**Kick-off: lifting drone for the mast and line crews**

Our crews lose half a day whenever tools, rope or spares have to go up to a site that no crane truck can reach. We will build our own heavy-lift coaxial twelve-rotor drone for them, thirty a year. It is a premium tool: safety and quick repair come before price.

What it must do:

- Carry 45 kg, bolted on or slung. Bolted loads come on a frame with four M6 on 100 × 50 mm and reach 100 mm below it. The aircraft must stand on its own gear with the load fitted.
- Hover without payload for 0.18 h, for which we budget 16 kW, and for 5 minutes with the full payload.
- Run on 44.4 V packs, to suit our chargers.
- Stay up with the full payload when any one motor stops.
- Take our stock 34 inch propellers: six M6 on a 44 mm circle, centre bore 10 mm. Each gives 200 N for 8 N·m at 3,780 rpm, and 270 N at most.
- Fit a trailer bay of 2.5 × 2.2 m, 0.7 m high, without propellers.
- Weigh no more than 110 kg without payload, so that four people can lift it.
- Land fully loaded at 0.5 m/s on flat ground without damage.
- Work outdoors, in light rain too.
- Let a crew change a damaged arm or motor on site with hand tools, without opening the electronics.
- Have a radio stop, separate from the flight control, that stops every rotor.

Our own machine and sheet-metal shop makes it. Thirty a year pays for no moulds or press tools, and the shop can't lay up carbon fibre.

**Design reasoning**

**What 45 kg asks of twelve propellers**

I start with a mass budget of 80 kg for the aircraft with its packs. Adding up the pieces in metal gives about 90 kg, plus about 5 kg of leads and 2 kg of propellers. So I size everything for a take-off mass of 142 kg, which is 1,393 N.

The lower propeller of a pair works in the upper one's wash, and I take a pair at 0.83 of two lone propellers. Six pairs give 6 × 2 × 200 × 0.83 = 1,992 N, or 1.4 times the weight, and 1.9 times at 270 N each. If one motor stops and its opposite is cut for balance, four pairs and two single propellers remain: 4 × 332 + 2 × 200 = 1,728 N, still 1.24 times the weight.

The hubs stand on a regular hexagon of 1,025 mm radius. Neighbours are then also 1,025 mm apart, which leaves 161 mm between discs of 864 mm. The trailer takes this span as it is, so I don't fold the arms. A hinge would put play and another wearing part where the bending is greatest.

**Arms that straddle a plate**

A single tube 76 mm deep would be nearly three times as stiff as two stacked ones. It would also cut through the middle of the body at all six roots. I stack two tubes of 44 × 36 × 1.5 mm with a 4 mm gap, and a 4 mm middle plate runs through that gap. The plate ties the roots together and carries the busbars below it and the avionics above. Each tube also gets one motor's leads to itself.

The side arms are the worst. Both propellers at 270 N, with no coaxial loss counted, pull 540 N at 780 mm from the first root bolts: 421 N·m. Across the bolt holes each tube has a section modulus of about 2,040 mm³, so the stress is 421,000 / 4,080 = 103 MPa. 6063-T6 yields at about 170 MPa. The notch at the holes and fatigue must still be worked out. The tip rises about 13 mm. Milled inserts inside the tubes keep the M5 bolts from crushing the walls.

The body is a box: 3 mm skins above and below, the middle plate, and 26 edge walls bonded between them. Carbon is closed to us, so the plates are laser-cut 6061-T6, flat and without bends. The walls follow a curved edge and need no tool if they are printed in nylon powder. Each is symmetrical about its mid-height, so apart from the two nose walls one shape serves left, right, upper and lower bay. An arm has 0.2 mm of room over and under it as it slides in, and its bolts draw that shut.

At the tip, three laser-cut 7075 decks and nine sawn ribs form an open cage. One motor stands on top and one hangs below.

**Twelve direct drives**

A propeller needs 8 N·m at 3,780 rpm, and about 8 × 270 / 200 = 10.8 N·m at full thrust. A gearbox would allow a smaller motor, but it adds twelve sets of teeth to wear. An outrunner with a 126 × 25 mm stator gives 8 N·m at 100 A and 12 N·m at 150 A. That is 8 / (2π × 0.063² × 0.025) = 13 kPa in the air gap. At 120 rpm/V it would run at 5,330 rpm unloaded, so there is voltage in hand at 3,780 rpm. Full thrust takes 3,780 × √(270 / 200) = 4,390 rpm, which I expect only from fresh packs.

Each shaft runs in two 6003 bearings. In the upright and in the inverted motor the lowest bearing locates and a wave spring lifts the highest, so thrust always adds to the preload: 270 N and the spring's 90 N, less about 10 N for the rotor's weight, make 350 N on the locating bearing. The bearing tower is alike at both ends, so one turned and milled base serves both positions. Four M4 on a 26 mm circle pass the torque from hub to shaft, at 12 / (4 × 0.013) = 231 N each. The air gap is 0.5 mm and the fits can use 0.2 mm of it, so base, cap, ring and shaft carry tight tolerances.

Each controller sits in a finned aluminium case strapped to the arm, so a spare arm comes complete with motors and controllers.

**Packs, bars and leads**

The unloaded hover needs 16 kW × 0.18 h = 2.88 kWh. Three packs of 44.4 V and 21 Ah hold 2.80 kWh and fall short; four hold 3.73 kWh. Hover power rises with weight to the power 1.5, so fully loaded I expect 16 × (142 / 97)^1.5 = 28 kW. Five minutes of that take 2.3 kWh.

The packs work in parallel, each behind its own 300 A fuse and latching plug. If one drops out, the other three carry the loaded hover at 28,000 / 44.4 / 3 = 210 A each. Each motor has a 125 A fuse on the plus bar. The minus bar is a frame round the plus bar, so that their fields cancel. Plus, minus and throttle lead run together through one tube, with a blind-mate plug at the root.

The stop has its own receiver and antenna. Either of its outputs sets a latch that turns off the throttle buffers until the packs are pulled.

**Gear that is its own spring**

Dampers would soften a landing but add mass and upkeep. At 0.5 m/s I let the steel bend instead: struts of 20 × 3 mm in 42CrMo4, welded to plain S355 skids. My estimate for a loaded landing is 3.8 g and 350 MPa in the struts, still to be tested. The peak is at the lower cross tubes' welds, whose strength I must calculate first. Packs and payload sit on a rack between the gear frames, so their landing load never passes through the body. The payload plate hangs from two beams with its underside 118 mm above the floor. Four eyes under the gear take a sling.

**Building it and mending it**

The body is built down from its top plate and closed. Busbars, motor fuses and battery sockets go in afterwards through the belly window. Each arm then slides in, plugs itself in and gets six bolts. Hatches, gear, avionics and packs follow. To change an arm, the crew pulls the packs' plugs, undoes six bolts and draws the arm out. A motor comes off alone once its three leads are unplugged and four screws inside the cage undone. The flight controller and the signal board lift out under the rear cover.

**Against the brief**

- Payload 45 kg: thrust met, at 1.4 times the weight; rack and gear under the load are to be tested. The mounting pattern is as given. A 100 mm load has 18 mm beneath it before the gear bends, and a landing may use up most of that: the dip is to be calculated and tested, and the gear lengthened if the load touches.
- Hover for 0.18 h at 16 kW and 5 minutes loaded: the energy is there, at 77% and 63% of the packs. The power is to be tested.
- 44.4 V: met, at 12 × 3.7 V.
- One motor out: thrust met at 1.24 times the weight; the control response is to be tested.
- Propeller fit: met, with six M6 on 44 mm and a 10 mm bore.
- Trailer: met, at 2,228 × 1,952 × 602 mm in 2,500 × 2,200 × 700 mm.
- Mass: about 97 kg by addition, inside 110 kg but well over my own budget. To be weighed.
- Landing at 0.5 m/s: to be tested.
- Light rain: to be tested. The lid has a gasket and the belly has drains, but the motors are open, with only their bearings sealed. Their stators need a sealing varnish.
- Arm or motor change on site: met in layout; the time is to be tested.
- Separate stop: provided, to be tested once its lead is doubled.
- Own shop, no moulds or press tools: open. The controller case's closed profile needs an extrusion die, so a stock profile must replace it. The arm tubes need a stock section too, if theirs can't be bought. The nylon printing needs a source.
- Cost: not costed.

Some weak spots stay open. The gear has little stroke: a loaded landing at 1 m/s may bend the struts, and the gear must be inspected after one. The flight controller must limit the descent to 0.5 m/s. A skid resting on one ridge at mid-length under full load could yield, at up to 350 N × 437 mm / 375 mm³ = 408 MPa against 355. Its wall must go from 1.5 to 3 mm, which gives 597 mm³ and 256 MPa for about 1.6 kg more. There is no contactor, so the bars stay live until the plugs are pulled; unless the crews agree to that, one must be added. A broken stop lead stops nothing by itself, so the flight controller watches the receiver's ready line: without it the aircraft does not arm, and in flight it lands. That leans on the flight control, so the two stop outputs, now in one lead, must get one each.

design.py (build123d, millimetres) builds the pieces and their assembly, and ends with product, the parts list, where each made piece names the folder of its shop programs. Its other words: bodies: what moves as one, the first standing still; joins: how the copies of a body hold; joints: a tree, each at 0 in the pose drawn; cables: drawn only; order: each copy with the way it comes from, and how far; show: about six seconds of the product at work; in_place: wound, tied or threaded where it sits; carries: the load of its use; yearly: how many are made in a year; spec: the ratings, loads, sizes and flows of such a product; drives: what moves each axis; tools: tool points with their payload; balances: it walks, flies, swims or balances; tolerances: datums, sizes and fits that matter, by piece. Part 1 of 3:

FILE: design.py
"""Heavy-lift coaxial twelve-rotor drone: six twin-tube arms on a three-plate body, an outrunner above and below each tip, welded skid gear."""
import functools
import math

from build123d import *


# ---------------------------------------------------------------- airframe
SPAN = 2050
MID_Z = 475                             # middle of the middle plate, above the floor
PLATE_T = 4                             # middle plate and cage decks
ARM_PLAY = 0.2                          # an arm slides in with this much room over and under it, which its bolts draw shut
SKIN_T = 3
TUBE_W, TUBE_H, TUBE_WALL, TUBE_R = 44, 36, 1.5, 2.5
SEAM_W, SEAM_DEEP = 1.6, 0.3            # seam along the tubes
LEVEL = (PLATE_T + TUBE_H) / 2          # middle of a tube, from the middle plate
INNER = PLATE_T / 2 + TUBE_H            # outer face of a tube, inner face of a motor deck
OUTER = INNER + PLATE_T                 # outer face of a motor deck
BAY = INNER + ARM_PLAY                  # inner face of the top and the bottom plate
BELLY_Z, BACK_Z = MID_Z - BAY - SKIN_T, MID_Z + BAY + SKIN_T  # their outer faces
ARMS = [(-120, -120, "front"), (180, 180, "side"), (120, 128, "rear"), (60, 52, "rear"), (0, 0, "side"), (-60, -60, "front")]  # bearing of the motors, heading of the arm
BOLT_GAUGE = 26                         # between an arm's two rows of bolts
BOLT_ROWS = {"tip": (112, 24), "front": (505, 70), "side": (870, 90), "rear": (535, 90)}  # middle row from the motor axis, pitch
TUBE_END = 12                           # tube beyond its last bolt
WASHER_T = 1                            # ISO 7089 M5
SPRING_WASHER = {5: (5.3, 11, 1.2), 6: (6.4, 10, 0.7)}  # DIN 6796; serrated safety washer
CLINCH = {3: (4.2, 0.9, 6.3, 1.5), 6: (8.7, 0.9, 11, 4)}  # clinch nuts: shank and body, each across and high
CLEAR = {3: 3.4, 4: 4.5, 5: 5.5, 6: 6.6, 8: 8.5}
INSERT_PLAY, INSERT_FLOOR, INSERT_POST, INSERT_WAY = 0.2, 2, 9, 17  # bond line, floor, post length, cable way
TUBE_GROMMET_T, TUBE_GROMMET_SLOT = 5, (5.8, 19, 2.5)
NOSE_IN, NOSE_OUT, NOSE_TAPER = 5, 6, 3  # at a tube's root
ROOT_PLUG, ROOT_TONGUE, ROOT_STOP = (12, 26), (9, 23, 12), 0.5  # the socket stops the arm this far past its bolts
ROOT_SOCKET, ROOT_FOOT, ROOT_FOOT_HOLES = (22, 16, 33), (10, 34, 4), 26

# Outlines are the right half, as corners (x, y, radius).
BODY = [(0, -430, 560), (285, -573, 28), (333, -535, 25), (362, -432, 15), (258, -378, 40), (238, -348, 40), (170, -298, 100),
        (70, -291, 35), (70, -168, 15), (115, -130, 20), (117, -24, 55), (255, -24, 5), (255, 24, 5), (160, 24, 45),
        (158, 245, 200), (314, 445, 60), (291, 563, 15), (254, 596, 8), (205, 535, 80), (0, 497, 800)]
BAYS = ([(0, -410, 578), (292, -556, 8), (158, -324, 20)], [(52, -304, 12), (52, -162, 15), (97, -124, 15), (97, -34, 10)],
        [(86, 304, 12), (86, 384, 10), (178, 508, 8), (0, 478, 800)])  # windows in the middle plate, which is a rim and a deck for the busbars
SIDE_BAYS = ([(38, 25, 8), (140, 25, 12), (140, 100, 12), (38, 100, 12)], [(112, 126, 10), (140, 126, 10), (140, 214, 10), (112, 214, 10)],
             [(108, 244, 10), (142, 244, 10), (142, 284, 10), (108, 284, 10)], [(112, 304, 8), (178, 304, 30), (295, 452, 40), (277, 546, 8), (112, 335, 8)])
FRONT_PLATE = [(0, -452, 1100), (250, -506, 6), (197, -410, 150), (62, -324, 200)]
REAR_PLATE = [(97, 332, 35), (97, 400, 8), (152, 445, 60), (162, 508, 5), (0, 488, 1000)]
END_PLATE_T = 6
FRONT_PLATE_HOLES = [(x, -378) for x in (-86, 0, 86)]
TOP_HOLES = [(340, -470), (327, -492), (282, -432), (172, -376), (117, -340), (32, -305), (94, -40), (94, 34)]  # M3 for fittings, shut by screws
DRAINS, DRAIN_D = [(0, y) for y in (-390, -110, 400)], 4
SWITCH_AT, SWITCH_WINDOW = (78, 200), (22, 80)
PANEL_RIM, PANEL_T, BUTTON_Y, BUTTON_D, BUTTON_L = 6, 2, 25, 12, 18
SPACER_D, SPACER_THREAD = 10, 16
TOP_WINDOW = [(32.5, 32, 4), (32.5, 300, 4)]  # under the rear spine, for the avionics
GASKET_W, GASKET_T, GASKET_SEAT, LID_FLANGE = 3.5, 3, 2, 4  # foam, squeezed by a third
BELLY_WINDOW, BUS_Y, HATCH = (260, 196), 190, (292, 212, 2)  # the busbars come out through it
NUT_BAR, NUT_PITCH, KEY_PITCH = (16, 12, 6), 50, 36  # bonded inside the plates: length beyond the pitch, width, height
TOP_NUTS, BELLY_NUTS = (20, 312), (274, 110)
HATCH_LAP, HATCH_NUT = 11, 6            # a small hatch's edge and its nuts, from its opening
OPENINGS = {  # in the bottom plate, under the arms' sockets: the corners on the right, and where the hatch's nuts stand
    "front": ([(164, -404, 8), (233, -364, 4), (223, -353, 10), (178, -322, 20), (115, -322, 8), (115, -385, 8)], [(192, -395), (160, -316), (109, -335), (125, -395)]),
    "middle": ([(72, -78, 6), (72, -34, 6), (47, -34, 15), (47, 22, 6)], [(78, -68), (36, 28)]),
    "rear": ([(134, 322, 8), (134, 367, 8), (99, 394, 8), (45, 394, 8), (45, 322, 8)], [(140, 345), (85, 400), (39, 375), (70, 316)])}

WALL_INSET, WALL_T, WALL_H = 2, 3, TUBE_H + ARM_PLAY
WALL_FLANGE, WALL_FLANGE_T, WALL_BOND = 10, 2.5, 0.5
PEG_D, PEG_H, PEG_PLAY, PEG_SINK, PEG_INSET, PEG_BOSS = 4, 1.5, 0.5, 1.8, 7.5, 8
NOSE_HALF, WALL_GAP = 117, 0.4
RECESS_X, RECESS = 236, 7               # from here to the arm the front wall stands back
WALLS = {  # the zone that each wall takes from the edge, and where its two pegs stand
    "nose": ([(-NOSE_HALF, -540), (NOSE_HALF, -540), (NOSE_HALF, -470), (-NOSE_HALF, -470)], [(-100, -500), (100, -500)]),
    "front": ([(NOSE_HALF + WALL_GAP, -600), (345, -600), (277, -480), (NOSE_HALF + WALL_GAP, -480)], [(135, -505), (218, -535)]),
    "ear": ([(330, -572), (400, -572), (400, -270), (120, -270), (120, -340), (231, -400)], [(300, -408), (140, -302)]),
    "waist": ([(40, -340), (120 - WALL_GAP, -340), (120 - WALL_GAP, -200), (148, -200), (148, -10), (40, -10)], [(100, -298), (110, -100)]),
    "flank": ([(120, 10), (183, 10), (183, 150), (260, 150), (260, 290), (120, 290)], [(153, 85), (175, 275)]),
    "shoulder": ([(140, 290 + WALL_GAP), (350, 290 + WALL_GAP), (350, 620), (300, 620), (140, 411)], [(205, 315), (298, 490)]),
    "tail": ([(WALL_GAP / 2, 480), (188, 480), (188, 560), (WALL_GAP / 2, 560)], [(15, 503), (170, 522)])}
NOSE_Y, BEZEL_W, BEZEL_H, BEZEL_PROUD, BEZEL_DEEP = -495.5, 46, 33, 9, 6
CAMERA, LENS_D, WINDOW_FRAME = 19, 8, 8

SPINE_WALL, SPINE_SKIRT = 2, 1.5
FRONT_SPINE = ([(0, -302), (48, -212), (48, 2)], [(0, -128), (5, -119), (5, 2)], 25)  # foot, ridge, height
REAR_SPINE = ([(48, 3), (39, 330)], [(3, 3), (3, 300)], 31)
DOME_Y, DOME_SEAT, DOME_D, DOME_H = (-85, 265), (30, 32), 60, 17
PEDESTAL_R = (27, 22)
SPINE_SCREWS = [(24, -15), (-24, -15), (0, -180)]  # of the front spine, from below
COVER_SCREWS = [(k * pitch / 2, y) for y, pitch in zip(TOP_NUTS, (NUT_PITCH, KEY_PITCH)) for k in (-1, 1)]  # two pitches, so the lid fits one way only
COVER_SEAT = 3
LEAD_HOLE, RECEIVER_LEAD_D = 9, 4       # the hole takes a grommet

# ---------------------------------------------------------------- motor cage (x outward along the arm)
DECK = [(-147, 22, 3), (-122, 22, 30), (-66, 65, 25), (66, 65, 32), (97, 0, 75)]
DECK_WINDOW = [(-64, 26, 10), (-10, 26, 4), (-10, 47.5, 8), (50, 47.5, 20), (68, 0, 50)]
DECK_VENT_D, DECK_VENT_R = 16, 35
RIB_W, RIB_T, RIB_PLAY, RIB_THREAD = 12, 6, 0.4, 8
RIBS = [(-52, 58, 90), (0, 58, 90), (48, 58, 90), (73.5, 33, 25)]  # x, y, heading
RIBS = RIBS + [(82, 0, 0)] + [(x, -y, -a) for x, y, a in RIBS]
RIB_SCREWS = [(x, y) for x, y, _ in RIBS if x]  # the two ribs under the motors are bonded only

# ---------------------------------------------------------------- motor (z from its mounting face)
MOTOR_R = 68
BASE_UNDER, BASE_FLOOR, BASE_RIM, BASE_WALL = 3, 5.5, 13, 2
PILOT_D, PILOT_H = 44, 2
MOUNT_PCD, MOUNT_TURN, WEB_TOP = 64, 225, 12  # four M6
BASE_WINDOW_R, BASE_WINDOW_W, BASE_WINDOW_ARC = 33, 21, 32
BASE_VENT_R, BASE_VENT_W, BASE_VENT_ARC = 56, 12, 22
LEAD_NOTCH, LEAD_NOTCH_H, LEAD_PITCH, LEAD_Z, LEAD_GROMMET_X = 22, 10, 5.2, 5, 62.5  # open toward the deck, and bridged toward the rotor
BEARING_ID, BEARING_OD, BEARING_W, BALL_D = 17, 35, 10, 4.8  # 6003
JOURNAL_D, SEAT_D = 17.005, 35          # the middle of k5; H6, in which the outer rings slide
CIRCLIP, CIRCLIP_GROOVE = (30.2, 37, 1.5), 1.6  # DIN 472, 35 x 1.5
WAVE_SPRING, WAVE_ROOM, WAVE_BITE = (28, 34.5, 0.4), 2, 0.2
SUPPORT_RING = (25, 34.9, WAVE_ROOM)    # DIN 988, 25 x 35 x 2: it fills the spring's room behind the locating bearing
LOWER_BEARING, UPPER_BEARING, TOWER_R, SHOULDER_R = 4, 39, 20.5, 15
TOWER_TOP, SLEEVE_L = UPPER_BEARING + BEARING_W + LOWER_BEARING, UPPER_BEARING - LOWER_BEARING - BEARING_W
SHOULDERS = (LOWER_BEARING + BEARING_W + WAVE_ROOM, UPPER_BEARING - WAVE_ROOM)
GROOVES = (LOWER_BEARING - CIRCLIP_GROOVE, UPPER_BEARING + BEARING_W)  # the tower is alike at both ends, so one base serves upright and inverted
STATOR_ID, STATOR_OD, STATOR_Z, STACK, SLOTS, POLES = 93, 126, 18, 25, 36, 42
STATOR_SHOULDER, YOKE, TOOTH_W, TIP_W, TIP_T, COIL_W, COIL_END = 1.5, 2.5, 4.2, 8.6, 1.7, 8.2, 5
AIR_GAP, MAGNET_H = 0.5, 27
RING_Z, RING_H, RING_T, BOND = 14, 36, 2, 0.03
CAP_Z = RING_Z + RING_H
CAP_SPIGOT, CAP_RIM, CAP_TOP, CAP_FLAT, CAP_WALL, CAP_ROOF, CAP_CENTRE = 6, 61, 68, 30, 4, 2.5, 4.5
VENTS, VENT_Z, VENT_H, VENT_D, VENT_R = 16, 52.5, 5, 25, 73
HUB_D, HUB_H, HUB_BORE, PROP_PCD, PROP_SCREWS = 58, 17, 10, 44, 6  # propeller face: six M6 on 44, bore 10
HUB_PCD, HUB_CBORE_D, HUB_CBORE_H = 26, 8, 4.5
SPIGOT_D, SPIGOT_PLAY, SPIGOT_IN_HUB = 14, 0.03, 6
FLANGE_D, FLANGE_T, COLLAR_D, SHAFT_BORE, SHAFT_THREAD, SHAFT_SHORT = 36, 6, 21, 6.8, 16, 0.5
SHAFT_HOLLOW, SHAFT_HOLLOW_DEEP, DRILL_POINT = 10, 48, 140  # drilled from the hub's end, for lightness
RETAINER_D, RETAINER_T, SLEEVE_BORE = 22, 3, 17.2
EDGE = 0.5                              # lead-in chamfers

# ---------------------------------------------------------------- speed controller (x along the arm, y away from it)
ESC_L, ESC_T, ESC_H, ESC_WALL, ESC_R, ESC_CAP = 200, 40, 84, 1.6, 2.4, 4
ESC_X, ESC_Z = -235, INNER - ESC_H / 2
FINS, FIN_PITCH, FIN_GAP, FIN_DEEP = 12, 6.5, 4, 2
ESC_PORT_Y, ESC_PORT_Z, ESC_PORT_D = 14, 38.4, 2.3  # screw ports
ESC_LEAD_Y, ESC_LEAD_PITCH, ESC_PAD_X = 21, 22, 78
GROMMET_RIM, GROMMET_SQUEEZE = (12, 1.5), 0.8
BOARD_T, GAP_PAD_T, ESC_WIRE_HOLE = 1.6, 3.5, 4.6  # holes for 8 AWG; the joints behind the board are cropped to 2
ESC_BOARD, GAP_PAD, GAP_PAD_X = (191, 80), (76, 72), -30
TONGUE = (1, 60, 26)                    # of each cap, between those joints and the case
ESC_BOARD_Y = ESC_T - FIN_DEEP - ESC_WALL - GAP_PAD_T
TIES, TIE_W, TIE_T = (-298, -172), 4.8, 1.3
LEAD_TIE_W, LEAD_TIE_T, LEAD_TIE_X = 2.5, 1, -210
MOTOR_TIE = (-86, 67, 14)               # the second one, by the motor: x, y, heading
PHASE_PLUG, PHASE_PLUG_AT, PHASE_PITCH = (40, 10, 22), (-245, -18), 6.5
POWER_PLUG, POWER_PLUG_AT, POWER_PITCH = (45, 21, 11), (-36, 41), 6.5  # on the cage's middle deck

# ---------------------------------------------------------------- landing gear and rack
GEAR_D, GEAR_BEND = 20, 60
GEAR_WALL, CROSS_WALL, STRUT_WALL = 1.5, 2, 3  # skids and upper cross tubes; lower cross tubes; struts and rack tubes
SKID_X, SKID_Z, SKID_HALF, SKID_TIP, SKID_RISE = 440, GEAR_D / 2, 590, 125, 45
GEAR_Y, STRUT_X, STRUT_SLOPE = 437, 65, 37
STRUT_KNEE = SKID_Z + (SKID_X - STRUT_X) * math.tan(math.radians(STRUT_SLOPE))
NOTCH_SHORT = 4                         # a notched tube ends this far short of the axis that it meets
UPPER_CROSS_Z, LOWER_CROSS_Z, RACK_TUBE_X = 366, 127, 226
LOWER_CROSS_HALF = SKID_X - (LOWER_CROSS_Z - SKID_Z) / math.tan(math.radians(STRUT_SLOPE))
FLANGE_HOLES, GEAR_FLANGE = (65, 40), (84, 58, 3)
STRUT_TOP = BELLY_Z - GEAR_FLANGE[2]
EYE_X, EYE_ROD, EYE_R, EYE_LEG = 215, 5, 11, 11
RAIL_HALF, RAIL_X, SIDE_RAIL, CENTRE_RAIL, RAIL_BOLT = 383, 170, (66, 20, 2), (40, 15, 1.5), (RACK_TUBE_X, 330)
RAIL_HOLE_X, RAIL_HOLE_Y = 200, [-315 + 65 * k for k in range(4)]  # a row of holes for fittings along each rail
BUSH_D, BUSH_PLAY = 10, 0.1             # welded into the rack tubes, so that the bolts can't crush them
RAIL_Z = LOWER_CROSS_Z + GEAR_D / 2
RACK_TOP = RAIL_Z + SIDE_RAIL[2]
RACK_BAR, RACK_BAR_Z, RACK_BAR_HOLE = (410, 4, 25), 134.5, (-92, 8)
STRAP_W, STRAP_T, RACK_STRAP_X = 25, 1.5, 95
PACK, PACK_X, PACK_Y, PACK_PLAY = (230, 90, 120), 116.5, (55, 147), 2  # in a pocket between the rails' uprights and two beams
PACK_PAD, PACK_PAD_X, PACK_STRAP_X, PACK_LEAD_X = (38, 180, 2), 200, (45, 150), 205
PACK_Z = RACK_TOP + PACK_PAD[2]
POCKET_Y, POCKET = sum(PACK_Y) / 2, PACK_Y[1] - PACK_Y[0] + PACK[1] + 2 * PACK_PLAY
BEAM, BEAM_HALF, BEAM_GAUGE, BEAM_BOLT_X, HANGER_X = (30, 50, 3), 233, 18, 190, 70  # angles across the rack, over its tubes
PAYLOAD_PLATE, PAYLOAD_WINDOW, PAYLOAD_WINDOW_Y = (160, 238, 6), (70, 110), 135  # hangs from the beams, and carries the centre rail
PAYLOAD_HOLES, PAYLOAD_Y = (100, 50), 30  # four M6 under the centre of gravity
PAYLOAD_Z = RACK_TOP - CENTRE_RAIL[1] - PAYLOAD_PLATE[2]

# ---------------------------------------------------------------- power in the lower bay (y from BUS_Y)
FLOOR_Z, ROOF_Z, DECK_UNDER, DECK_TOP = MID_Z - BAY, MID_Z + BAY, MID_Z - PLATE_T / 2, MID_Z + PLATE_T / 2
PLUS_BAR, BAR_T, BAR_DROP = (212, 35), 5, 15
BAR_Z = DECK_UNDER - BAR_DROP - BAR_T
MINUS_BAR = ([(128, -86, 6), (128, 50, 6), (72, 50, 4), (72, 86, 6)], [(110, -70, 4), (110, 30, 4), (52, 30, 4), (52, 70, 4)])  # a frame round the plus bar
PLUS_INSULATORS, MINUS_INSULATORS = [(24, 4)], [(119, -78), (119, 40)]
INSULATOR_AF, INSULATOR_THREAD, POST_THREAD = 16, 6, 7.5
FUSE_X = {"front": (36, 12), "side": (84, 60), "rear": (12, 36)}  # for an arm's upper and lower tube
FUSE_Y, FUSE_PITCH, FUSE_BLADE, FUSE_BODY = 11, 30, (42, 12, 1), (13, 14, 10)
MINUS_LUG = (12, 78)                    # outboard of its fuse; on the frame
LUG_L, LUG_T, LUG_BARREL, LUG_AXIS = 24, 2, 8, 4
SOCKET_X, SOCKET_Y, POLE_PITCH = (62, 94), 24, 32
STUD_D, STUD_L, CONNECTOR, SOCKET_L, PLUG_L = 14, 12, (28, 56), 29, 32
SLEEVE_D, SLEEVE_DEEP = (20, 18), 20    # plus and minus differ, so a pack plugs in one way only
PIN_D, PIN_BORE = 14, 10.5              # the contacts are hollow, and their screws go in through them
LATCH, LATCH_RIDGE, LATCH_BARB = (14, 2, 4), (1.5, 3), 0.7  # width, thickness, and room to press the lever in
LATCH_WEB, LATCH_PIVOT, LATCH_PAD = 1.6, 12, (2, 10)  # the web that it rocks on, its place below the mouth; the thumb pad
SENSOR_D, SENSOR_H = 26, 10
SUPPLY_LUG_L, SUPPLY_LUG_T, SUPPLY_X = 18, 0.8, {1: 100, -1: 119}  # by pole, in line with the front fuses' screws
SUPPLY_FUSE, SUPPLY_FUSE_AT = (14, 30, 12), (SUPPLY_X[1], -63)
POWER_D, PHASE_D, SIGNAL_D, THIN_D, COAX_D, PACK_LEAD_D = 6, 5, 3, 2.5, 2.5, 12.5

# ---------------------------------------------------------------- avionics in the upper bay
TRAY, TRAY_Y, DAMPER = (62, 140, 2), 104, (14, 12)  # it lifts out through the top window
DAMPER_SPOTS = [(-26, 45), (26, 57), (-26, 169), (26, 169)]  # one is out of line, so the tray fits one way only
TRAY_Z = DECK_TOP + DAMPER[1]
TRAY_TOP = TRAY_Z + TRAY[2]
PILOT, PILOT_Y = (44, 84, 16), 79
STOP_RECEIVER, STOP_AT = (16, 30, 8), (21, 143)
SIGNAL_BOARD, SIGNAL_Y, SIGNAL_HOLES, SIGNAL_LIFT = (62, 120), 238, (54, 112), 8
SIGNAL_TOP = DECK_TOP + SIGNAL_LIFT + BOARD_T
PLUG_X, PLUG_H = 25, 7                  # all of the board's sockets open upward, inside the window
ARM_PLUG_Y = {"front": -34, "side": -23, "rear": -12}  # each arm plugs in on its own side
SENSOR_PLUG_Y, AUX_PLUG_Y, SUPPLY_PLUG, PWM_PLUG_Y, PILOT_PLUG = (-2, 7), -45, (12, 54), -55, (10, -47)

# ---------------------------------------------------------------- radio, on and under the bottom plate
RADIO, RADIO_AT, RADIO_HOLES, RADIO_THREAD = (40, 40, 13), (-50, -112), (30.5, 30.5), 7  # the plate is its heat sink
LINK_ANTENNA, LINK_ANTENNA_AT = (14, 70), [(-45, -155), (0, 372)]  # before and behind the packs, so that these hide only one of them from the pilot
STOP_ANTENNA, STOP_ANTENNA_AT = (9, 175), (50, -105)  # half a wave at 868 MHz
ANTENNA_FOOT, ANTENNA_STUD = (16, 12), (8, 10)


# ================================================================ helpers
def whole(half):
    """A right half of an outline, with its mirror image."""
    return half + [(-p[0], *p[1:]) for p in half[::-1] if p[0]]


def along(half):
    """The same for an outline that is symmetric about x."""
    return half + [(p[0], -p[1], *p[2:]) for p in half[::-1] if p[1]]


def corner(before, at, after, radius):
    """Start, middle and end of the arc that rounds a corner."""
    a, b = (before - at).normalized(), (after - at).normalized()
    half = math.radians(a.get_angle(b)) / 2
    reach = radius / math.tan(half)
    return at + a * reach, at + (a + b).normalized() * (radius / math.sin(half) - radius), at + b * reach


def outline(corners):
    """A flat face through corners (x, y) or (x, y, radius)."""
    points = [Vector(c[0], c[1]) for c in corners]
    arcs = [corner(points[k - 1], p, points[(k + 1) % len(points)], c[2]) if len(c) > 2 and c[2] else (p,) for k, (p, c) in enumerate(zip(points, corners))]
    edges = []
    for k, arc in enumerate(arcs):
        if (arc[0] - arcs[k - 1][-1]).length > 1e-6:
            edges.append(Edge.make_line(arcs[k - 1][-1], arc[0]))
        if len(arc) > 1:
            edges.append(Edge.make_three_point_arc(*arc))
    face = Face(Wire(edges))
    return face if face.normal_at().Z > 0 else -face


def inset(corners, by):
    """The corners of an anticlockwise outline, moved in by a distance."""
    points, moved = [Vector(c[0], c[1]) for c in corners], []
    for k, p in enumerate(points):
        a, b = (p - points[k - 1]).normalized(), (points[(k + 1) % len(points)] - p).normalized()
        q = p + Vector(-a.Y - b.Y, a.X + b.X) * (by / (1 + a.dot(b)))
        moved.append((q.X, q.Y, max(corners[k][2] - math.copysign(by, a.cross(b).Z) * math.copysign(1, by), 0)))
    return moved


def half_section(corners):
    """An outline (radius, z), stood up to be revolved about z."""
    return Plane.XZ * outline(corners)


def polar(radius, angle):
    return radius * math.cos(math.radians(angle)), radius * math.sin(math.radians(angle))


def grid(size, at=(0, 0)):
    return [(at[0] + i * size[0] / 2, at[1] + j * size[1] / 2) for i in (-1, 1) for j in (-1, 1)]


def spot(place, *point):
    return (place * Pos(*point)).position


def bolt_spots(kind):
    """Six bolts at one end of an arm, from the motor axis."""
    middle, pitch = BOLT_ROWS[kind]
    return [(-middle + k * pitch, side * BOLT_GAUGE / 2) for k in (1, 0, -1) for side in (-1, 1)]


def tube_ends(kind):
    return -sum(BOLT_ROWS[kind]) - TUBE_END, -BOLT_ROWS["tip"][0] + BOLT_ROWS["tip"][1] + TUBE_END


LOW = (Align.CENTER, Align.CENTER, Align.MIN)
HIGH = (Align.CENTER, Align.CENTER, Align.MAX)
FLIP = Rot(180, 0, 0)
PODS = [Pos(*polar(SPAN / 2, bearing), MID_Z) * Rot(0, 0, heading) for bearing, heading, _ in ARMS]
KINDS = [kind for _, _, kind in ARMS]
ROOT_BOLTS = [tuple(spot(pod, *p))[:2] for pod, kind in zip(PODS, KINDS) for p in bolt_spots(kind)]
GEAR_SPOTS = [(i * STRUT_X, j * GEAR_Y) for j in (-1, 1) for i in (1, -1)]
SPACERS = [p for at in GEAR_SPOTS for p in grid(FLANGE_HOLES, at)]
SIGNAL_SPOTS = grid(SIGNAL_HOLES, (0, SIGNAL_Y))
BELLY_BARS = grid(BELLY_NUTS, (0, BUS_Y))
HATCH_SCREWS = [(x, y + k * NUT_PITCH / 2) for x, y in BELLY_BARS for k in (-1, 1)]
ROOT_MOUTHS = [pod * Pos(tube_ends(kind)[0] - NOSE_OUT - ROOT_STOP, 0, 0) for pod, kind in zip(PODS, KINDS)]
ROOT_FOOT_SPOTS = [(-ROOT_FOOT[0] / 2, k * ROOT_FOOT_HOLES / 2) for k in (-1, 1)]
ROOT_FEET = [tuple(spot(mouth, *at))[:2] for mouth in ROOT_MOUTHS for at in ROOT_FOOT_SPOTS]
HANDS = [math.copysign(1, pod.position.X) for pod in PODS]
BRANCHES = [(hand * x, 1 if kind == "rear" else -1) for hand, kind in zip(HANDS, KINDS) for x in FUSE_X[kind]]  # a tube's fuse, and the way that it points along y
POSTS = [(x, BUS_Y + way * (FUSE_Y + FUSE_PITCH)) for x, way in BRANCHES]
PLUS_TERMINALS = [(x, way * FUSE_Y) for x, way in BRANCHES]
MINUS_TERMINALS = [(x + math.copysign(MINUS_LUG[0], x), way * MINUS_LUG[1]) for x, way in BRANCHES]
SOCKET_SPOTS = [(hand * x, SOCKET_Y) for hand in (1, -1) for x in SOCKET_X]
SUPPLY_TERMINALS = {pole: [(hand * x, -FUSE_Y) for hand in (1, -1)] for pole, x in SUPPLY_X.items()}
STUDS = {pole: [(x, y - pole * POLE_PITCH / 2) for x, y in SOCKET_SPOTS] for pole in (1, -1)}
INSULATORS = [(x, BUS_Y + y) for x, y in whole(PLUS_INSULATORS) + whole(MINUS_INSULATORS)]
HANGERS, BEAM_BOLTS = (grid((2 * x, POCKET + 2 * BEAM_GAUGE), (0, POCKET_Y)) for x in (HANGER_X, BEAM_BOLT_X))
ANTENNAS = LINK_ANTENNA_AT + [STOP_ANTENNA_AT]


def onto_line(corners, by, spots):
    """The nearest points on a line that runs so far inside an outline."""
    line = outline(inset(corners, by)).outer_wire()
    return [(round(p.X, 1), round(p.Y, 1)) for p in (line.closest_points(Vertex(x, y, 0))[0] for x, y in spots)]


def opening(name):
    """Its corners and its nuts. The middle opening lies across the centre line; each of the others has its like on the left."""
    corners, nuts = (whole(half) if name == "middle" else half for half in OPENINGS[name])
    return corners, onto_line(corners, -HATCH_NUT, nuts)


HATCH_NUTS = opening("middle")[1] + whole(opening("front")[1] + opening("rear")[1])


@functools.cache
def pegs(wall):
    return onto_line(whole(BODY), PEG_INSET, WALLS[wall][1])


def all_pegs():
    return sorted({(side * x, y) for wall in WALLS for x, y in pegs(wall) for side in (-1, 1)})


def holes(spots, diameter):
    """Circles to cut at each of the spots."""
    with BuildSketch() as sketch:
        with Locations(*spots):
            Circle(diameter / 2)
    return sketch.sketch


def arc_slots(radius, width, arc, count, first):
    """Curved slots on a circle."""
    with BuildSketch() as sketch:
        for k in range(count):
            SlotArc(Edge.make_circle(radius, start_angle=first + k * 360 / count - arc / 2, end_angle=first + k * 360 / count + arc / 2), width)
    return sketch.sketch


# ================================================================ body
def make_top_plate():
    with BuildPart() as plate:
        extrude(outline(whole(BODY)), SKIN_T)
        with BuildSketch():
            add(holes(ROOT_BOLTS + SPACERS, CLEAR[5]))
            add(holes(SPINE_SCREWS, CLEAR[3]))
            add(holes(whole(TOP_HOLES), 3))  # M3
            add(holes(COVER_SCREWS, CLEAR[4]))
            add(holes([(0, DOME_Y[0])], LEAD_HOLE))
            add(outline(whole(TOP_WINDOW)))
            with Locations(SWITCH_AT):
                RectangleRounded(*SWITCH_WINDOW, 3.5)
        extrude(amount=SKIN_T, mode=Mode.SUBTRACT)
        extrude(holes(all_pegs(), PEG_D + PEG_PLAY), PEG_SINK, mode=Mode.SUBTRACT)
    return plate.part


def make_middle_plate():
    with BuildPart() as plate:
        extrude(outline(whole(BODY)), PLATE_T)
        with BuildSketch():
            for window in BAYS:
                add(outline(whole(window)))
            for window in SIDE_BAYS:
                add([outline([(hand * x, y, r) for x, y, r in window]) for hand in (1, -1)])
            add(holes(ROOT_BOLTS + POSTS, CLEAR[5]))
            add(holes(INSULATORS, CLEAR[4]))
            add(holes(ROOT_FEET, CLEAR[3]))
            add(holes(all_pegs(), PEG_D + PEG_PLAY))
            add(holes(DAMPER_SPOTS + SIGNAL_SPOTS, 3))  # M3
        extrude(amount=PLATE_T, mode=Mode.SUBTRACT)
    return plate.part


def make_bottom_plate():
    with BuildPart() as plate:
        extrude(outline(whole(BODY)), SKIN_T)
        with BuildSketch():
            add(holes(ROOT_BOLTS + SPACERS, CLEAR[5]))
            add(holes(HATCH_SCREWS, CLEAR[4]))
            add(holes(HATCH_NUTS, CLINCH[3][0]))
            add(holes(grid(RADIO_HOLES, RADIO_AT), CLEAR[3]))
            add(holes(ANTENNAS, CLEAR[ANTENNA_STUD[0]]))
            add(holes(DRAINS, DRAIN_D))
            add(outline(opening("middle")[0]))
            add([outline([(hand * x, y, r) for x, y, r in opening(name)[0]]) for name in ("front", "rear") for hand in (1, -1)])
            with Locations((0, BUS_Y)):
                RectangleRounded(*BELLY_WINDOW, 8)
        extrude(amount=SKIN_T, mode=Mode.SUBTRACT)
        extrude(Plane.XY.offset(SKIN_T) * holes(all_pegs(), PEG_D + PEG_PLAY), -PEG_SINK, mode=Mode.SUBTRACT)
    return plate.part


def make_belly_hatch():
    """Covers the fuses. The battery plugs are too large for its windows, so it comes off only once they are pulled."""
    with BuildPart() as hatch:
        with BuildSketch():
            with Locations((0, BUS_Y)):
                RectangleRounded(*HATCH[:2], 12)
            add(holes(HATCH_SCREWS, CLEAR[4]), mode=Mode.SUBTRACT)
            with Locations(*whole([(sum(SOCKET_X) / 2, BUS_Y + SOCKET_Y)])):
                RectangleRounded(SOCKET_X[1] - SOCKET_X[0] + CONNECTOR[0] + 3, CONNECTOR[1] + 6, 4, mode=Mode.SUBTRACT)
        extrude(amount=HATCH[2])
    return hatch.part


def small_hatch(name):
    """Under an arm's sockets. Turned over, it serves on the left."""
    corners, nuts = opening(name)
    with BuildPart() as hatch:
        with BuildSketch():
            add(outline(inset(corners, -HATCH_LAP)))
            add(holes(nuts, CLEAR[3] + 0.4), mode=Mode.SUBTRACT)
        extrude(amount=HATCH[2])
    return hatch.part


def make_front_hatch():
    return small_hatch("front")


def make_middle_hatch():
    return small_hatch("middle")


def make_rear_hatch():
    return small_hatch("rear")


def nut_bar(pitch):
    with BuildPart() as bar:
        Box(pitch + NUT_BAR[0], *NUT_BAR[1:], align=LOW)
        with GridLocations(pitch, 0, 2, 1):
            Hole(2)  # M4
    return bar.part


def make_nut_bar():
    return nut_bar(NUT_PITCH)


def make_short_nut_bar():
    return nut_bar(KEY_PITCH)


def make_front_end_plate():
    with BuildPart() as plate:
        with BuildSketch():
            add(outline(whole(FRONT_PLATE)))
            add(holes([p for p in SPACERS if p[1] < 0] + FRONT_PLATE_HOLES, CLEAR[5]), mode=Mode.SUBTRACT)
        extrude(amount=END_PLATE_T)
    return plate.part


def make_rear_end_plate():
    with BuildPart() as plate:
        with BuildSketch():
            add(outline(whole(REAR_PLATE)))
            add(holes([p for p in SPACERS if p[1] > 0], CLEAR[5]), mode=Mode.SUBTRACT)
        extrude(amount=END_PLATE_T)
    return plate.part


def make_body_spacer():
    with BuildPart() as spacer:
        Cylinder(SPACER_D / 2, 2 * BAY)
        chamfer(spacer.edges().filter_by(GeomType.CIRCLE), EDGE)
        for end in (Plane.XY.offset(BAY), Plane.YX.offset(BAY)):
            with Locations(end):
                Hole(2.5, SPACER_THREAD)  # M5
    return spacer.part


def wall_plan(name, depth):
    """A wall's stretch of the body's edge, so deep, less the arms' ways."""
    with BuildSketch() as plan:
        add(outline(inset(whole(BODY), WALL_INSET)))
        add(outline(inset(whole(BODY), WALL_INSET + depth)), mode=Mode.SUBTRACT)
        add(outline(WALLS[name][0]), mode=Mode.INTERSECT)
        for bearing, heading, kind in ARMS:
            with Locations(Pos(*polar(SPAN / 2, bearing)) * Rot(0, 0, heading)):
                Rectangle(2 * (NOSE_OUT - tube_ends(kind)[0]), TUBE_W + 2 * WALL_GAP, mode=Mode.SUBTRACT)
    return plan.sketch


def recessed_plan(name, depth):
    """The same, stepped back beside the arm."""
    beyond = lambda x: outline([(x, -600), (400, -600), (400, -400), (x, -400)])
    with BuildSketch() as plan:
        add(wall_plan(name, depth))
        add(wall_plan(name, RECESS + depth) & beyond(RECESS_X - depth))
        add(wall_plan(name, RECESS) & beyond(RECESS_X), mode=Mode.SUBTRACT)
    return plan.sketch


def edge_wall(name, window=False):
    """A channel between two plates, and the body's shear web: its pegs place it, and its flanges stand back by the bond line. It serves left and right."""
    half, plan = WALL_H / 2, recessed_plan if name == "front" else wall_plan
    with BuildPart() as wall:
        extrude(plan(name, WALL_T), half, both=True)
        for z in (WALL_BOND - half, half - WALL_BOND - WALL_FLANGE_T):
            extrude(Plane.XY.offset(z) * plan(name, WALL_FLANGE), WALL_FLANGE_T, dir=(0, 0, 1))
        if name == "ear":
            extrude(holes(TOP_HOLES[:1], 5), half, both=True, mode=Mode.SUBTRACT)  # room for a screw's tip
        extrude(holes(pegs(name), PEG_BOSS), half, both=True)
        extrude(holes(pegs(name), PEG_D), half + PEG_H, both=True)
        if window:
            with Locations((0, NOSE_Y + WINDOW_FRAME / 2)):
                Box(BEZEL_W + 10, WINDOW_FRAME, WALL_H)
                Box(BEZEL_W - 8, 3 * WINDOW_FRAME, BEZEL_H - 7, mode=Mode.SUBTRACT)
    return wall.part


def make_upper_nose_wall():
    return edge_wall("nose", window=True)


def make_lower_nose_wall():
    return edge_wall("nose")


def make_front_wall():
    return edge_wall("front")


def make_ear_wall():
    return edge_wall("ear")


def make_waist_wall():
    return edge_wall("waist")


def make_flank_wall():
    return edge_wall("flank")


def make_shoulder_wall():
    return edge_wall("shoulder")


def make_tail_wall():
    return edge_wall("tail")


def make_nose_bezel():
    """A faceted nose that carries the pilot's camera; z points forward."""
    w, h = BEZEL_W / 2, BEZEL_H / 2
    with BuildPart() as bezel:
        Box(BEZEL_W, BEZEL_H, 1.5, align=LOW)
        loft([Plane.XY.offset(1.5) * outline([(-w, -h), (w, -h), (w, h), (-w, h)]),
              Plane.XY.offset(BEZEL_PROUD) * outline([(2 - w, 1 - h), (w - 2, 1 - h), (2, h - 1), (-2, h - 1)])], ruled=True)
        Box(BEZEL_W - 8.5, BEZEL_H - 7.5, BEZEL_DEEP, align=HIGH)
        Box(CAMERA + 0.5, CAMERA + 0.5, BEZEL_DEEP, align=HIGH, mode=Mode.SUBTRACT)
        Cylinder(LENS_D / 2 + 0.3, BEZEL_PROUD, align=LOW, mode=Mode.SUBTRACT)
    return bezel.part


def spine(k, foot, ridge, height):
    """A gabled cover with a six-sided pedestal for a satellite receiver. The front one is screwed from below; the rear one is the avionics' lid."""
    foot, ridge = ([(*p, 0) for p in whole(half)] for half in (foot, ridge))
    slant = SPINE_WALL * math.hypot(1, 45 / height)
    outside = [Plane.XY.offset(SPINE_SKIRT) * outline(foot), Plane.XY.offset(height) * outline(ridge)]
    with BuildPart() as cover:
        solid = loft(outside, ruled=True)
        extrude(outline(foot), SPINE_SKIRT)
        with BuildSketch(Plane.XY.offset(8)):
            with Locations((0, DOME_Y[k])):
                RegularPolygon(PEDESTAL_R[0], 6, rotation=30)
        with BuildSketch(Plane.XY.offset(DOME_SEAT[k])):
            with Locations((0, DOME_Y[k])):
                RegularPolygon(PEDESTAL_R[1], 6, rotation=30)
        loft(ruled=True)
        with BuildPart(mode=Mode.SUBTRACT):
            add(Pos(0, 0, -slant * height / 45) * solid)
            with Locations((0, foot[0][1] if k else foot[2][1], 0)):
                Box(100, 2 * SPINE_WALL, 100, mode=Mode.SUBTRACT)
            extrude(holes(COVER_SCREWS, 12.5) if k else holes(SPINE_SCREWS, 8), height, mode=Mode.SUBTRACT)
            if k:
                extrude(outline(foot) - outline(whole(TOP_WINDOW)), LID_FLANGE, mode=Mode.SUBTRACT)
        if k:
            extrude(outline(inset(whole(TOP_WINDOW), -GASKET_W - 0.7)), GASKET_SEAT, mode=Mode.SUBTRACT)
            extrude(holes(COVER_SCREWS, CLEAR[4]), COVER_SEAT, mode=Mode.SUBTRACT)
            extrude(Plane.XY.offset(COVER_SEAT) * holes(COVER_SCREWS, 8.5), height, mode=Mode.SUBTRACT)
        else:
            extrude(holes(SPINE_SCREWS, 2.3), 10, mode=Mode.SUBTRACT)
        extrude(holes([(0, DOME_Y[k])], LEAD_HOLE), DOME_SEAT[k], mode=Mode.SUBTRACT)
    return cover.part


def make_front_spine():
    return spine(0, *FRONT_SPINE)


def make_rear_spine():
    return spine(1, *REAR_SPINE)


def make_lid_gasket():
    with BuildPart() as gasket:
        with BuildSketch():
            add(outline(inset(whole(TOP_WINDOW), -GASKET_W)))
            add(outline(whole(TOP_WINDOW)), mode=Mode.SUBTRACT)
        extrude(amount=GASKET_T)
    return gasket.part


def make_switch_panel():
    """Fills the top plate's small window flush, so that no water stands in it."""
    with BuildPart() as panel:
        Box(SWITCH_WINDOW[0] + 2 * PANEL_RIM, SWITCH_WINDOW[1] + 2 * PANEL_RIM, PANEL_T, align=HIGH)
        with BuildSketch():
            RectangleRounded(SWITCH_WINDOW[0] - 0.6, SWITCH_WINDOW[1] - 0.6, 3.5)
        extrude(amount=SKIN_T)
        with Locations((0, BUTTON_Y)):
            Hole(BUTTON_D / 2 + 0.2)
    return panel.part


# ================================================================ arms and cages
def tube_section():
    """Outside and inside of an arm tube, across and up."""
    w, h, s = TUBE_W / 2, TUBE_H / 2, SEAM_W / 2
    outside = whole([(0, SEAM_DEEP - h, 0), (s, -h, 0), (w, -h, TUBE_R), (w, h, TUBE_R), (s, h, 0), (0, h - SEAM_DEEP, 0)])
    return outside, whole([(w - TUBE_WALL, TUBE_WALL - h, 0.4), (w - TUBE_WALL, h - TUBE_WALL, 0.4)])


def arm_tube(kind):
    start, end = tube_ends(kind)
    outside, inside = tube_section()
    with BuildPart() as tube:
        with BuildSketch(Plane.YZ.offset(start)):
            add(outline(outside))
            add(outline(inside), mode=Mode.SUBTRACT)
        extrude(amount=end - start)
        extrude(holes(bolt_spots("tip") + bolt_spots(kind), CLEAR[5]), TUBE_H, both=True, mode=Mode.SUBTRACT)
    return tube.part


def make_front_arm_tube():
    return arm_tube("front")


def make_side_arm_tube():
    return arm_tube("side")


def make_rear_arm_tube():
    return arm_tube("rear")


def insert_size(pitch):
    return 2 * pitch + INSERT_POST, TUBE_W - 2 * (TUBE_WALL + INSERT_PLAY), TUBE_H - 2 * (TUBE_WALL + INSERT_PLAY)


def arm_insert(pitch):
    """Six posts on a floor: they keep the bolts from crushing the tube, and leave the leads a way between them."""
    length, width, height = insert_size(pitch)
    with BuildPart() as insert:
        Box(length, width, height, align=LOW)
        with Locations((0, 0, INSERT_FLOOR)):
            Box(length, INSERT_WAY, height, align=LOW, mode=Mode.SUBTRACT)
            with GridLocations(pitch, 0, 2, 1):
                Box(pitch - INSERT_POST, width, height, align=LOW, mode=Mode.SUBTRACT)
        with GridLocations(pitch, BOLT_GAUGE, 3, 2):
            Hole(CLEAR[5] / 2)
    return insert.part


def make_tip_insert():
    return arm_insert(BOLT_ROWS["tip"][1])


def make_short_root_insert():
    return arm_insert(BOLT_ROWS["front"][1])


def make_long_root_insert():
    return arm_insert(BOLT_ROWS["side"][1])


TUBE_GROMMET = (*(size - 2 * TUBE_WALL + GROMMET_SQUEEZE for size in (TUBE_W, TUBE_H)), 1.5)


def make_tube_grommet():
    """Fills a tube's outer mouth; its slot grips one controller's leads, and keeps them off the metal."""
    with BuildPart() as part:
        with BuildSketch():
            RectangleRounded(*TUBE_GROMMET)
            RectangleRounded(*TUBE_GROMMET_SLOT, mode=Mode.SUBTRACT)
        extrude(amount=TUBE_GROMMET_T)
    return part.part


def make_root_nose():
    """Leads a tube in between the plates, and carries its plug; z points out of the tube."""
    with BuildPart() as nose:
        Box(*insert_size(0)[1:], NOSE_IN, align=HIGH)
        with BuildSketch():
            RectangleRounded(TUBE_W - 2 * EDGE, TUBE_H - 2 * EDGE, TUBE_R)
        with BuildSketch(Plane.XY.offset(NOSE_OUT)):
            RectangleRounded(TUBE_W - 2 * NOSE_TAPER, TUBE_H - 2 * NOSE_TAPER, TUBE_R)
        loft(ruled=True)
        Box(ROOT_PLUG[0] + 0.4, ROOT_PLUG[1] + 0.4, 4 * NOSE_OUT, mode=Mode.SUBTRACT)
    return nose.part


def root_tongue():
    """One corner is cut off, as the key."""
    w, h = ROOT_TONGUE[0] / 2, ROOT_TONGUE[1] / 2
    return outline([(-w, -h), (w, -h), (w, h - 3), (w - 3, h), (-w, h)])


def make_root_plug():
    with BuildPart() as plug:
        with Locations((0, 0, -NOSE_IN)):
            Box(*ROOT_PLUG, NOSE_IN + NOSE_OUT, align=LOW)
        extrude(Plane.XY.offset(NOSE_OUT) * root_tongue(), ROOT_TONGUE[2])
        chamfer(plug.edges().group_by(Axis.Z)[-1], 1)
    return plug.part


def root_socket(hole):
    """Stands on the middle plate, with its mouth at x = 0."""
    behind = (Align.MAX, Align.CENTER, Align.MIN)
    with BuildPart() as socket:
        Box(*ROOT_SOCKET, align=behind)
        Box(*ROOT_FOOT, align=behind)
        extrude(Plane((0, 0, TUBE_H / 2), x_dir=(0, -1, 0), z_dir=(-1, 0, 0)) * root_tongue(), ROOT_TONGUE[2], mode=Mode.SUBTRACT)
        extrude(holes(ROOT_FOOT_SPOTS, hole), ROOT_FOOT[2], mode=Mode.SUBTRACT)
    return socket.part


def make_root_socket():
    return root_socket(CLEAR[3])


def make_tapped_root_socket():
    """The upper one of a pair: two screws from below hold both."""
    return root_socket(3)  # M3


def make_motor_deck():
    with BuildPart() as deck:
        with BuildSketch():
            add(outline(along(DECK)))
            Circle(PILOT_D / 2 + 0.2, mode=Mode.SUBTRACT)
            with PolarLocations(MOUNT_PCD / 2, 4, MOUNT_TURN):
                Circle(CLEAR[6] / 2, mode=Mode.SUBTRACT)
            with PolarLocations(DECK_VENT_R, 4):
                Circle(DECK_VENT_D / 2, mode=Mode.SUBTRACT)
            add(holes(bolt_spots("tip"), CLEAR[5]), mode=Mode.SUBTRACT)
            add(holes(RIB_SCREWS, CLEAR[3] + 0.4), mode=Mode.SUBTRACT)
        extrude(amount=PLATE_T)
    return deck.part


def make_middle_deck():
    with BuildPart() as deck:
        with BuildSketch():
            add(outline(along(DECK)))
            add(outline(along(DECK_WINDOW)), mode=Mode.SUBTRACT)
            add(holes(bolt_spots("tip"), CLEAR[5]), mode=Mode.SUBTRACT)
            with Locations(*[Pos(x, y) * Rot(0, 0, heading) * Pos(RIB_W / 2, 0) for x, y, heading in RIBS]):
                Rectangle(2 * RIB_W, RIB_T + RIB_PLAY, mode=Mode.SUBTRACT)  # each rib is seated on the floor of a notch
        extrude(amount=PLATE_T)
    return deck.part


def make_cage_rib():
    with BuildPart() as rib:
        with BuildSketch():
            RectangleRounded(RIB_W, RIB_T, 0.5)
        extrude(amount=INNER, both=True)
        for end in (Plane.XY.offset(INNER), Plane.YX.offset(INNER)):
            with Locations(end):
                Hole(1.5, RIB_THREAD)  # M3
    return rib.part


# ================================================================ motor
STATOR_SEAT = STATOR_ID / 2 - BOND
DRUM_BORE = STATOR_ID / 2 - BASE_WALL


def base_profile():
    """The base's half section as (radius, z), in four runs: underside, top, upper bore, lower bore."""
    seat, top, shoulder, (lower, upper) = SEAT_D / 2, STATOR_Z + STACK, STATOR_ID / 2 + STATOR_SHOULDER, SHOULDERS
    return ([(PILOT_D / 2 - EDGE, -PILOT_H), (PILOT_D / 2, EDGE - PILOT_H), (PILOT_D / 2, 0), (STATOR_ID / 2, 0), (STATOR_ID / 2 + BASE_UNDER, BASE_UNDER),
             (MOTOR_R - EDGE, BASE_UNDER), (MOTOR_R, BASE_UNDER + EDGE)],
            [(MOTOR_R, BASE_RIM), (shoulder, BASE_RIM), (shoulder, STATOR_Z), (STATOR_SEAT, STATOR_Z), (STATOR_SEAT, top - EDGE), (STATOR_SEAT - EDGE, top), (TOWER_R, top), (TOWER_R, TOWER_TOP)],
            [(seat + EDGE, TOWER_TOP), (seat, TOWER_TOP - EDGE), (seat, upper), (SHOULDER_R, upper)],
            [(SHOULDER_R, lower), (seat, lower), (seat, EDGE - PILOT_H), (seat + EDGE, -PILOT_H)])


def make_motor_base():
    with BuildPart() as base:
        revolve(half_section([p for run in base_profile() for p in run]), Axis.Z)
        for z, inner, outer in ((WEB_TOP, TOWER_R, DRUM_BORE), (BASE_FLOOR, STATOR_ID / 2 + STATOR_SHOULDER, MOTOR_R - BASE_WALL)):
            with BuildSketch(Plane.XY.offset(z)):
                Circle(outer)
                Circle(inner, mode=Mode.SUBTRACT)
            extrude(amount=TOWER_TOP, mode=Mode.SUBTRACT)
        extrude(arc_slots(BASE_WINDOW_R, BASE_WINDOW_W, BASE_WINDOW_ARC, 4, 45), WEB_TOP, mode=Mode.SUBTRACT)
        extrude(arc_slots(BASE_VENT_R, BASE_VENT_W, BASE_VENT_ARC, 8, 0), BASE_FLOOR, mode=Mode.SUBTRACT)
        with Locations((MOTOR_R, 0, 0)):
            Box(2 * (MOTOR_R - BASE_VENT_R), LEAD_NOTCH, LEAD_NOTCH_H, align=LOW, mode=Mode.SUBTRACT)
        with Locations(*[(0, 0, z) for z in GROOVES]):
            Cylinder(CIRCLIP[1] / 2, CIRCLIP_GROOVE, align=LOW, mode=Mode.SUBTRACT)
        with PolarLocations(MOUNT_PCD / 2, 4):
            Cylinder(3, WEB_TOP, align=LOW, mode=Mode.SUBTRACT)  # M6
    return base.part

LEAD_GROMMET, LEAD_GROMMET_SLOT = (LEAD_NOTCH + GROMMET_SQUEEZE, LEAD_NOTCH_H + GROMMET_SQUEEZE, 1), (2 * LEAD_PITCH + PHASE_D, PHASE_D - 0.2, 2)


def make_lead_grommet():
    """Clamped between the base's bridge and the deck, it grips the three phase leads."""
    with BuildPart() as part:
        with BuildSketch():
            RectangleRounded(*LEAD_GROMMET)
            RectangleRounded(*LEAD_GROMMET_SLOT, mode=Mode.SUBTRACT)
        extrude(amount=TUBE_GROMMET_T)
    return part.part


def cap_profile():
    """The cap's half section as (radius, z), in three runs: inside, spigot, top."""
    spigot, inside, bore, low, roof = MOTOR_R - RING_T - BOND, MOTOR_R - CAP_WALL, SPIGOT_D / 2, CAP_Z - CAP_SPIGOT, CAP_TOP - CAP_CENTRE
    return ([(bore, CAP_TOP), (bore, roof + EDGE), (bore + EDGE, roof), (CAP_FLAT, roof), (inside, CAP_RIM - CAP_ROOF), (inside, low)],
            [(spigot - EDGE, low), (spigot, low + EDGE), (spigot, CAP_Z), (MOTOR_R, CAP_Z)],
            [(MOTOR_R, CAP_RIM, 1.5), (CAP_FLAT + 6, CAP_TOP - 2, 10), (CAP_FLAT, CAP_TOP)])


def make_bell_cap():
    with BuildPart() as cap:
        revolve(half_section([p for run in cap_profile() for p in run]), Axis.Z)
        with Locations((0, 0, VENT_Z)):
            with PolarLocations(VENT_R, VENTS):
                Cylinder(VENT_D / 2, VENT_H, align=LOW, mode=Mode.SUBTRACT)
        with PolarLocations(HUB_PCD / 2, 4, 45):
            Hole(CLEAR[4] / 2, 2 * CAP_TOP)
    return cap.part


def make_rotor_ring():
    with BuildPart() as ring:
        Cylinder(MOTOR_R, RING_H, align=LOW)
        Hole(MOTOR_R - RING_T)
    return ring.part


def make_propeller_hub():
    with BuildPart() as hub:
        Cylinder(HUB_D / 2, HUB_H, align=LOW)
        chamfer(hub.edges().filter_by(GeomType.CIRCLE), EDGE)
        Hole(HUB_BORE / 2)
        Cylinder(SPIGOT_D / 2, SPIGOT_IN_HUB + 1, align=LOW, mode=Mode.SUBTRACT)
        Cone(SPIGOT_D / 2 + EDGE, SPIGOT_D / 2, EDGE, align=LOW, mode=Mode.SUBTRACT)
        with Locations((0, 0, HUB_H)):
            with PolarLocations(PROP_PCD / 2, PROP_SCREWS):
                Hole(3)  # M6
            with PolarLocations(HUB_PCD / 2, 4, 45):
                CounterBoreHole(CLEAR[4] / 2, HUB_CBORE_D / 2, HUB_CBORE_H)
    return hub.part


def shaft_profile():
    """The shaft's outside from its lower end up, as (radius, z)."""
    journal, spigot = JOURNAL_D / 2, (SPIGOT_D - SPIGOT_PLAY) / 2
    low, collar, face, top = LOWER_BEARING + SHAFT_SHORT, UPPER_BEARING + BEARING_W, CAP_TOP - CAP_CENTRE, CAP_TOP + SPIGOT_IN_HUB
    return [(journal - EDGE, low), (journal, low + EDGE), (journal, collar), (COLLAR_D / 2, collar), (COLLAR_D / 2, face - FLANGE_T),
            (FLANGE_D / 2, face - FLANGE_T), (FLANGE_D / 2, face), (spigot, face), (spigot, top - EDGE), (spigot - EDGE, top)]


def make_motor_shaft():
    profile = shaft_profile()
    low, top = profile[0][1], profile[-1][1]
    floor, point = top - SHAFT_HOLLOW_DEEP, (SHAFT_HOLLOW - SHAFT_BORE) / 2 / math.tan(math.radians(DRILL_POINT / 2))
    with BuildPart() as shaft:
        revolve(half_section([(SHAFT_BORE / 2, low), *profile, (SHAFT_HOLLOW / 2, top), (SHAFT_HOLLOW / 2, floor), (SHAFT_BORE / 2, floor - point)]), Axis.Z)
        with Locations((0, 0, low)):
            Cylinder(4, SHAFT_THREAD, align=LOW, mode=Mode.SUBTRACT)  # M8
        with PolarLocations(HUB_PCD / 2, 4, 45):
            Hole(2, 2 * top)  # M4
    return shaft.part


def make_bearing_spacer():
    with BuildPart() as spacer:
        Cylinder(COLLAR_D / 2, SLEEVE_L, align=LOW)
        Hole(SLEEVE_BORE / 2)
    return spacer.part


def make_shaft_retainer():
    with BuildPart() as retainer:
        Cylinder(RETAINER_D / 2, RETAINER_T, align=HIGH)
        Hole(CLEAR[8] / 2)
    return retainer.part


def make_stator_core():
    tip = STATOR_OD / 2 - TIP_T
    with BuildPart() as core:
        with BuildSketch():
            Circle(STATOR_ID / 2 + YOKE)
            with PolarLocations(tip, SLOTS):
                Rectangle(tip - STATOR_ID / 2, TOOTH_W, align=(Align.MAX, Align.CENTER))
                Rectangle(2 * TIP_T, TIP_W, align=(Align.MIN, Align.CENTER))
            Circle(STATOR_OD / 2, mode=Mode.INTERSECT)
            Circle(STATOR_ID / 2, mode=Mode.SUBTRACT)
        extrude(amount=STACK)
    return core.part


def make_stator_winding():
    """Thirty-six coils, their connecting ring, and the three phase terminals."""
    inner, outer = STATOR_ID / 2 + YOKE + 1, STATOR_OD / 2 - TIP_T - 0.5
    with BuildPart() as coil:
        with BuildSketch(Plane.YZ.offset(inner)):
            with Locations((0, STACK / 2)):
                RectangleRounded(COIL_W, STACK + 2 * COIL_END, 3)
                Rectangle(TOOTH_W, STACK, mode=Mode.SUBTRACT)
        extrude(amount=outer - inner)
    with BuildPart() as winding:
        with PolarLocations(0, SLOTS):
            add(coil.part)
        with BuildSketch(Plane.XY.offset(-COIL_END - 2)):
            Circle(inner + 6)
            Circle(inner + 1, mode=Mode.SUBTRACT)
        extrude(amount=2.5)
        with Locations((inner + 3, 0, -COIL_END - 1)):
            Box(4, 3 * LEAD_PITCH, STATOR_Z - COIL_END - LEAD_Z + 2, align=HIGH)
    return winding.part


def make_rotor_magnets():
    with BuildPart() as magnets:
        with BuildSketch():
            Circle(MOTOR_R - RING_T - BOND)
            Circle(STATOR_OD / 2 + AIR_GAP, mode=Mode.SUBTRACT)
            with PolarLocations(STATOR_OD / 2, POLES):
                Rectangle(5, 1.4, mode=Mode.SUBTRACT)
        extrude(amount=MAGNET_H)
    return magnets.part


def ring(bore, outside, height):
    with BuildPart() as part:
        Cylinder(outside / 2, height, align=LOW)
        Hole(bore / 2)
    return part.part


def make_bearing_inner_ring():
    """With its balls, drawn as one ring"""
    with BuildPart() as inner:
        add(ring(BEARING_ID, 22.8, BEARING_W))
        with Locations((0, 0, BEARING_W / 2)):
            Torus((BEARING_ID + BEARING_OD) / 4, BALL_D / 2)
    return inner.part


def make_bearing_outer_ring():
    with BuildPart() as outer:
        add(ring(23.2, BEARING_OD, BEARING_W))
        with Locations((0, 0, BEARING_W / 2)):
            Torus((BEARING_ID + BEARING_OD) / 4, BALL_D / 2 + 0.05, mode=Mode.SUBTRACT)
    return outer.part


def make_circlip():
    with BuildPart() as clip:
        add(ring(*CIRCLIP))
        Box(CIRCLIP[1], 6, 2 * CIRCLIP[2], align=(Align.MIN, Align.CENTER, Align.MIN), mode=Mode.SUBTRACT)
    return clip.part


def make_support_ring():
    return ring(*SUPPORT_RING)


def make_wave_spring():
    """Its waves are drawn as straight folds"""
    bore, outside, thick = WAVE_SPRING
    folds = [(k * outside / 6, k % 2 * (WAVE_ROOM + WAVE_BITE - thick)) for k in range(-3, 4)]
    with BuildPart() as spring:
        extrude(Plane.XZ * outline(folds + [(x, z + thick) for x, z in folds[::-1]]), outside, both=True)
        add(ring(bore, outside, 2 * WAVE_ROOM), mode=Mode.INTERSECT)
    return spring.part


# ================================================================ speed controller
def case_section():
    """Outside and inside of the controller's profile, as (y, z): fins outward, slots for the board, two screw ports."""
    h, root, roof = ESC_H / 2, ESC_T - FIN_DEEP, ESC_H / 2 - ESC_WALL
    gaps = [(k - (FINS - 2) / 2) * FIN_PITCH for k in range(FINS - 1)]
    fins = [c for z in gaps for c in ((ESC_T, z - FIN_GAP / 2, 0.4), (root, z - FIN_GAP / 2, 0.8), (root, z + FIN_GAP / 2, 0.8), (ESC_T, z + FIN_GAP / 2, 0.4))]
    outside = [(0, -h, ESC_R), (ESC_T, -h, ESC_R), *fins, (ESC_T, h, ESC_R), (0, h, ESC_R)]
    back, front, ledge = ESC_BOARD_Y + 0.2, ESC_BOARD_Y - BOARD_T - 0.2, roof - 2
    port, mouth, r = ESC_PORT_Z - 2.6, 0.6, ESC_PORT_D / 2
    half = [(root - ESC_WALL, ledge, 0.4), (back, ledge, 0.4), (back, roof, 0.4), (front, roof, 0.4), (front, ledge, 0.4), (front - 1.6, ledge, 0.4), (front - 1.6, roof, 0.4),
            (ESC_PORT_Y + 3, roof, 0.6), (ESC_PORT_Y + 3, port, 1.5), (ESC_PORT_Y + mouth, port, 0.4),
            *[(ESC_PORT_Y + r * math.sin(a), ESC_PORT_Z - r * math.cos(a)) for a in (math.radians(d) for d in range(30, 331, 20))],
            (ESC_PORT_Y - mouth, port, 0.4), (ESC_PORT_Y - 3, port, 1.5), (ESC_PORT_Y - 3, roof, 0.6), (ESC_WALL, roof, 0.6)]
    return outside, along(half)


def make_controller_case():
    outside, inside = case_section()
    with BuildPart() as case:
        with BuildSketch(Plane.YZ):
            add(outline(outside))
            add(outline(inside), mode=Mode.SUBTRACT)
        extrude(amount=ESC_L / 2 - ESC_CAP, both=True)
    return case.part


def make_controller_cap():
    """Closes either end of the case; x across the case, z outward."""
    with BuildPart() as cap:
        with BuildSketch():
            RectangleRounded(ESC_T, ESC_H, ESC_R, align=(Align.MIN, Align.CENTER))
            add(holes([(ESC_LEAD_Y, k * ESC_LEAD_PITCH) for k in (-1, 0, 1)], LEAD_HOLE), mode=Mode.SUBTRACT)
            add(holes([(ESC_PORT_Y, k * ESC_PORT_Z) for k in (-1, 1)], 3.2), mode=Mode.SUBTRACT)
        extrude(amount=ESC_CAP)
        with Locations((ESC_BOARD_Y + GAP_PAD_T - 0.2, 0, 0)):
            Box(*TONGUE, align=(Align.MAX, Align.CENTER, Align.MAX))
    return cap.part


def grommet(bore):
    """Grips a lead where it leaves a controller's cap, or the top plate."""
    with BuildPart() as part:
        Cylinder(GROMMET_RIM[0] / 2, GROMMET_RIM[1], align=LOW)
        Cylinder((LEAD_HOLE + GROMMET_SQUEEZE) / 2, ESC_CAP, align=HIGH)
        Hole(bore / 2)
    return part.part


def make_power_grommet():
    return grommet(POWER_D)
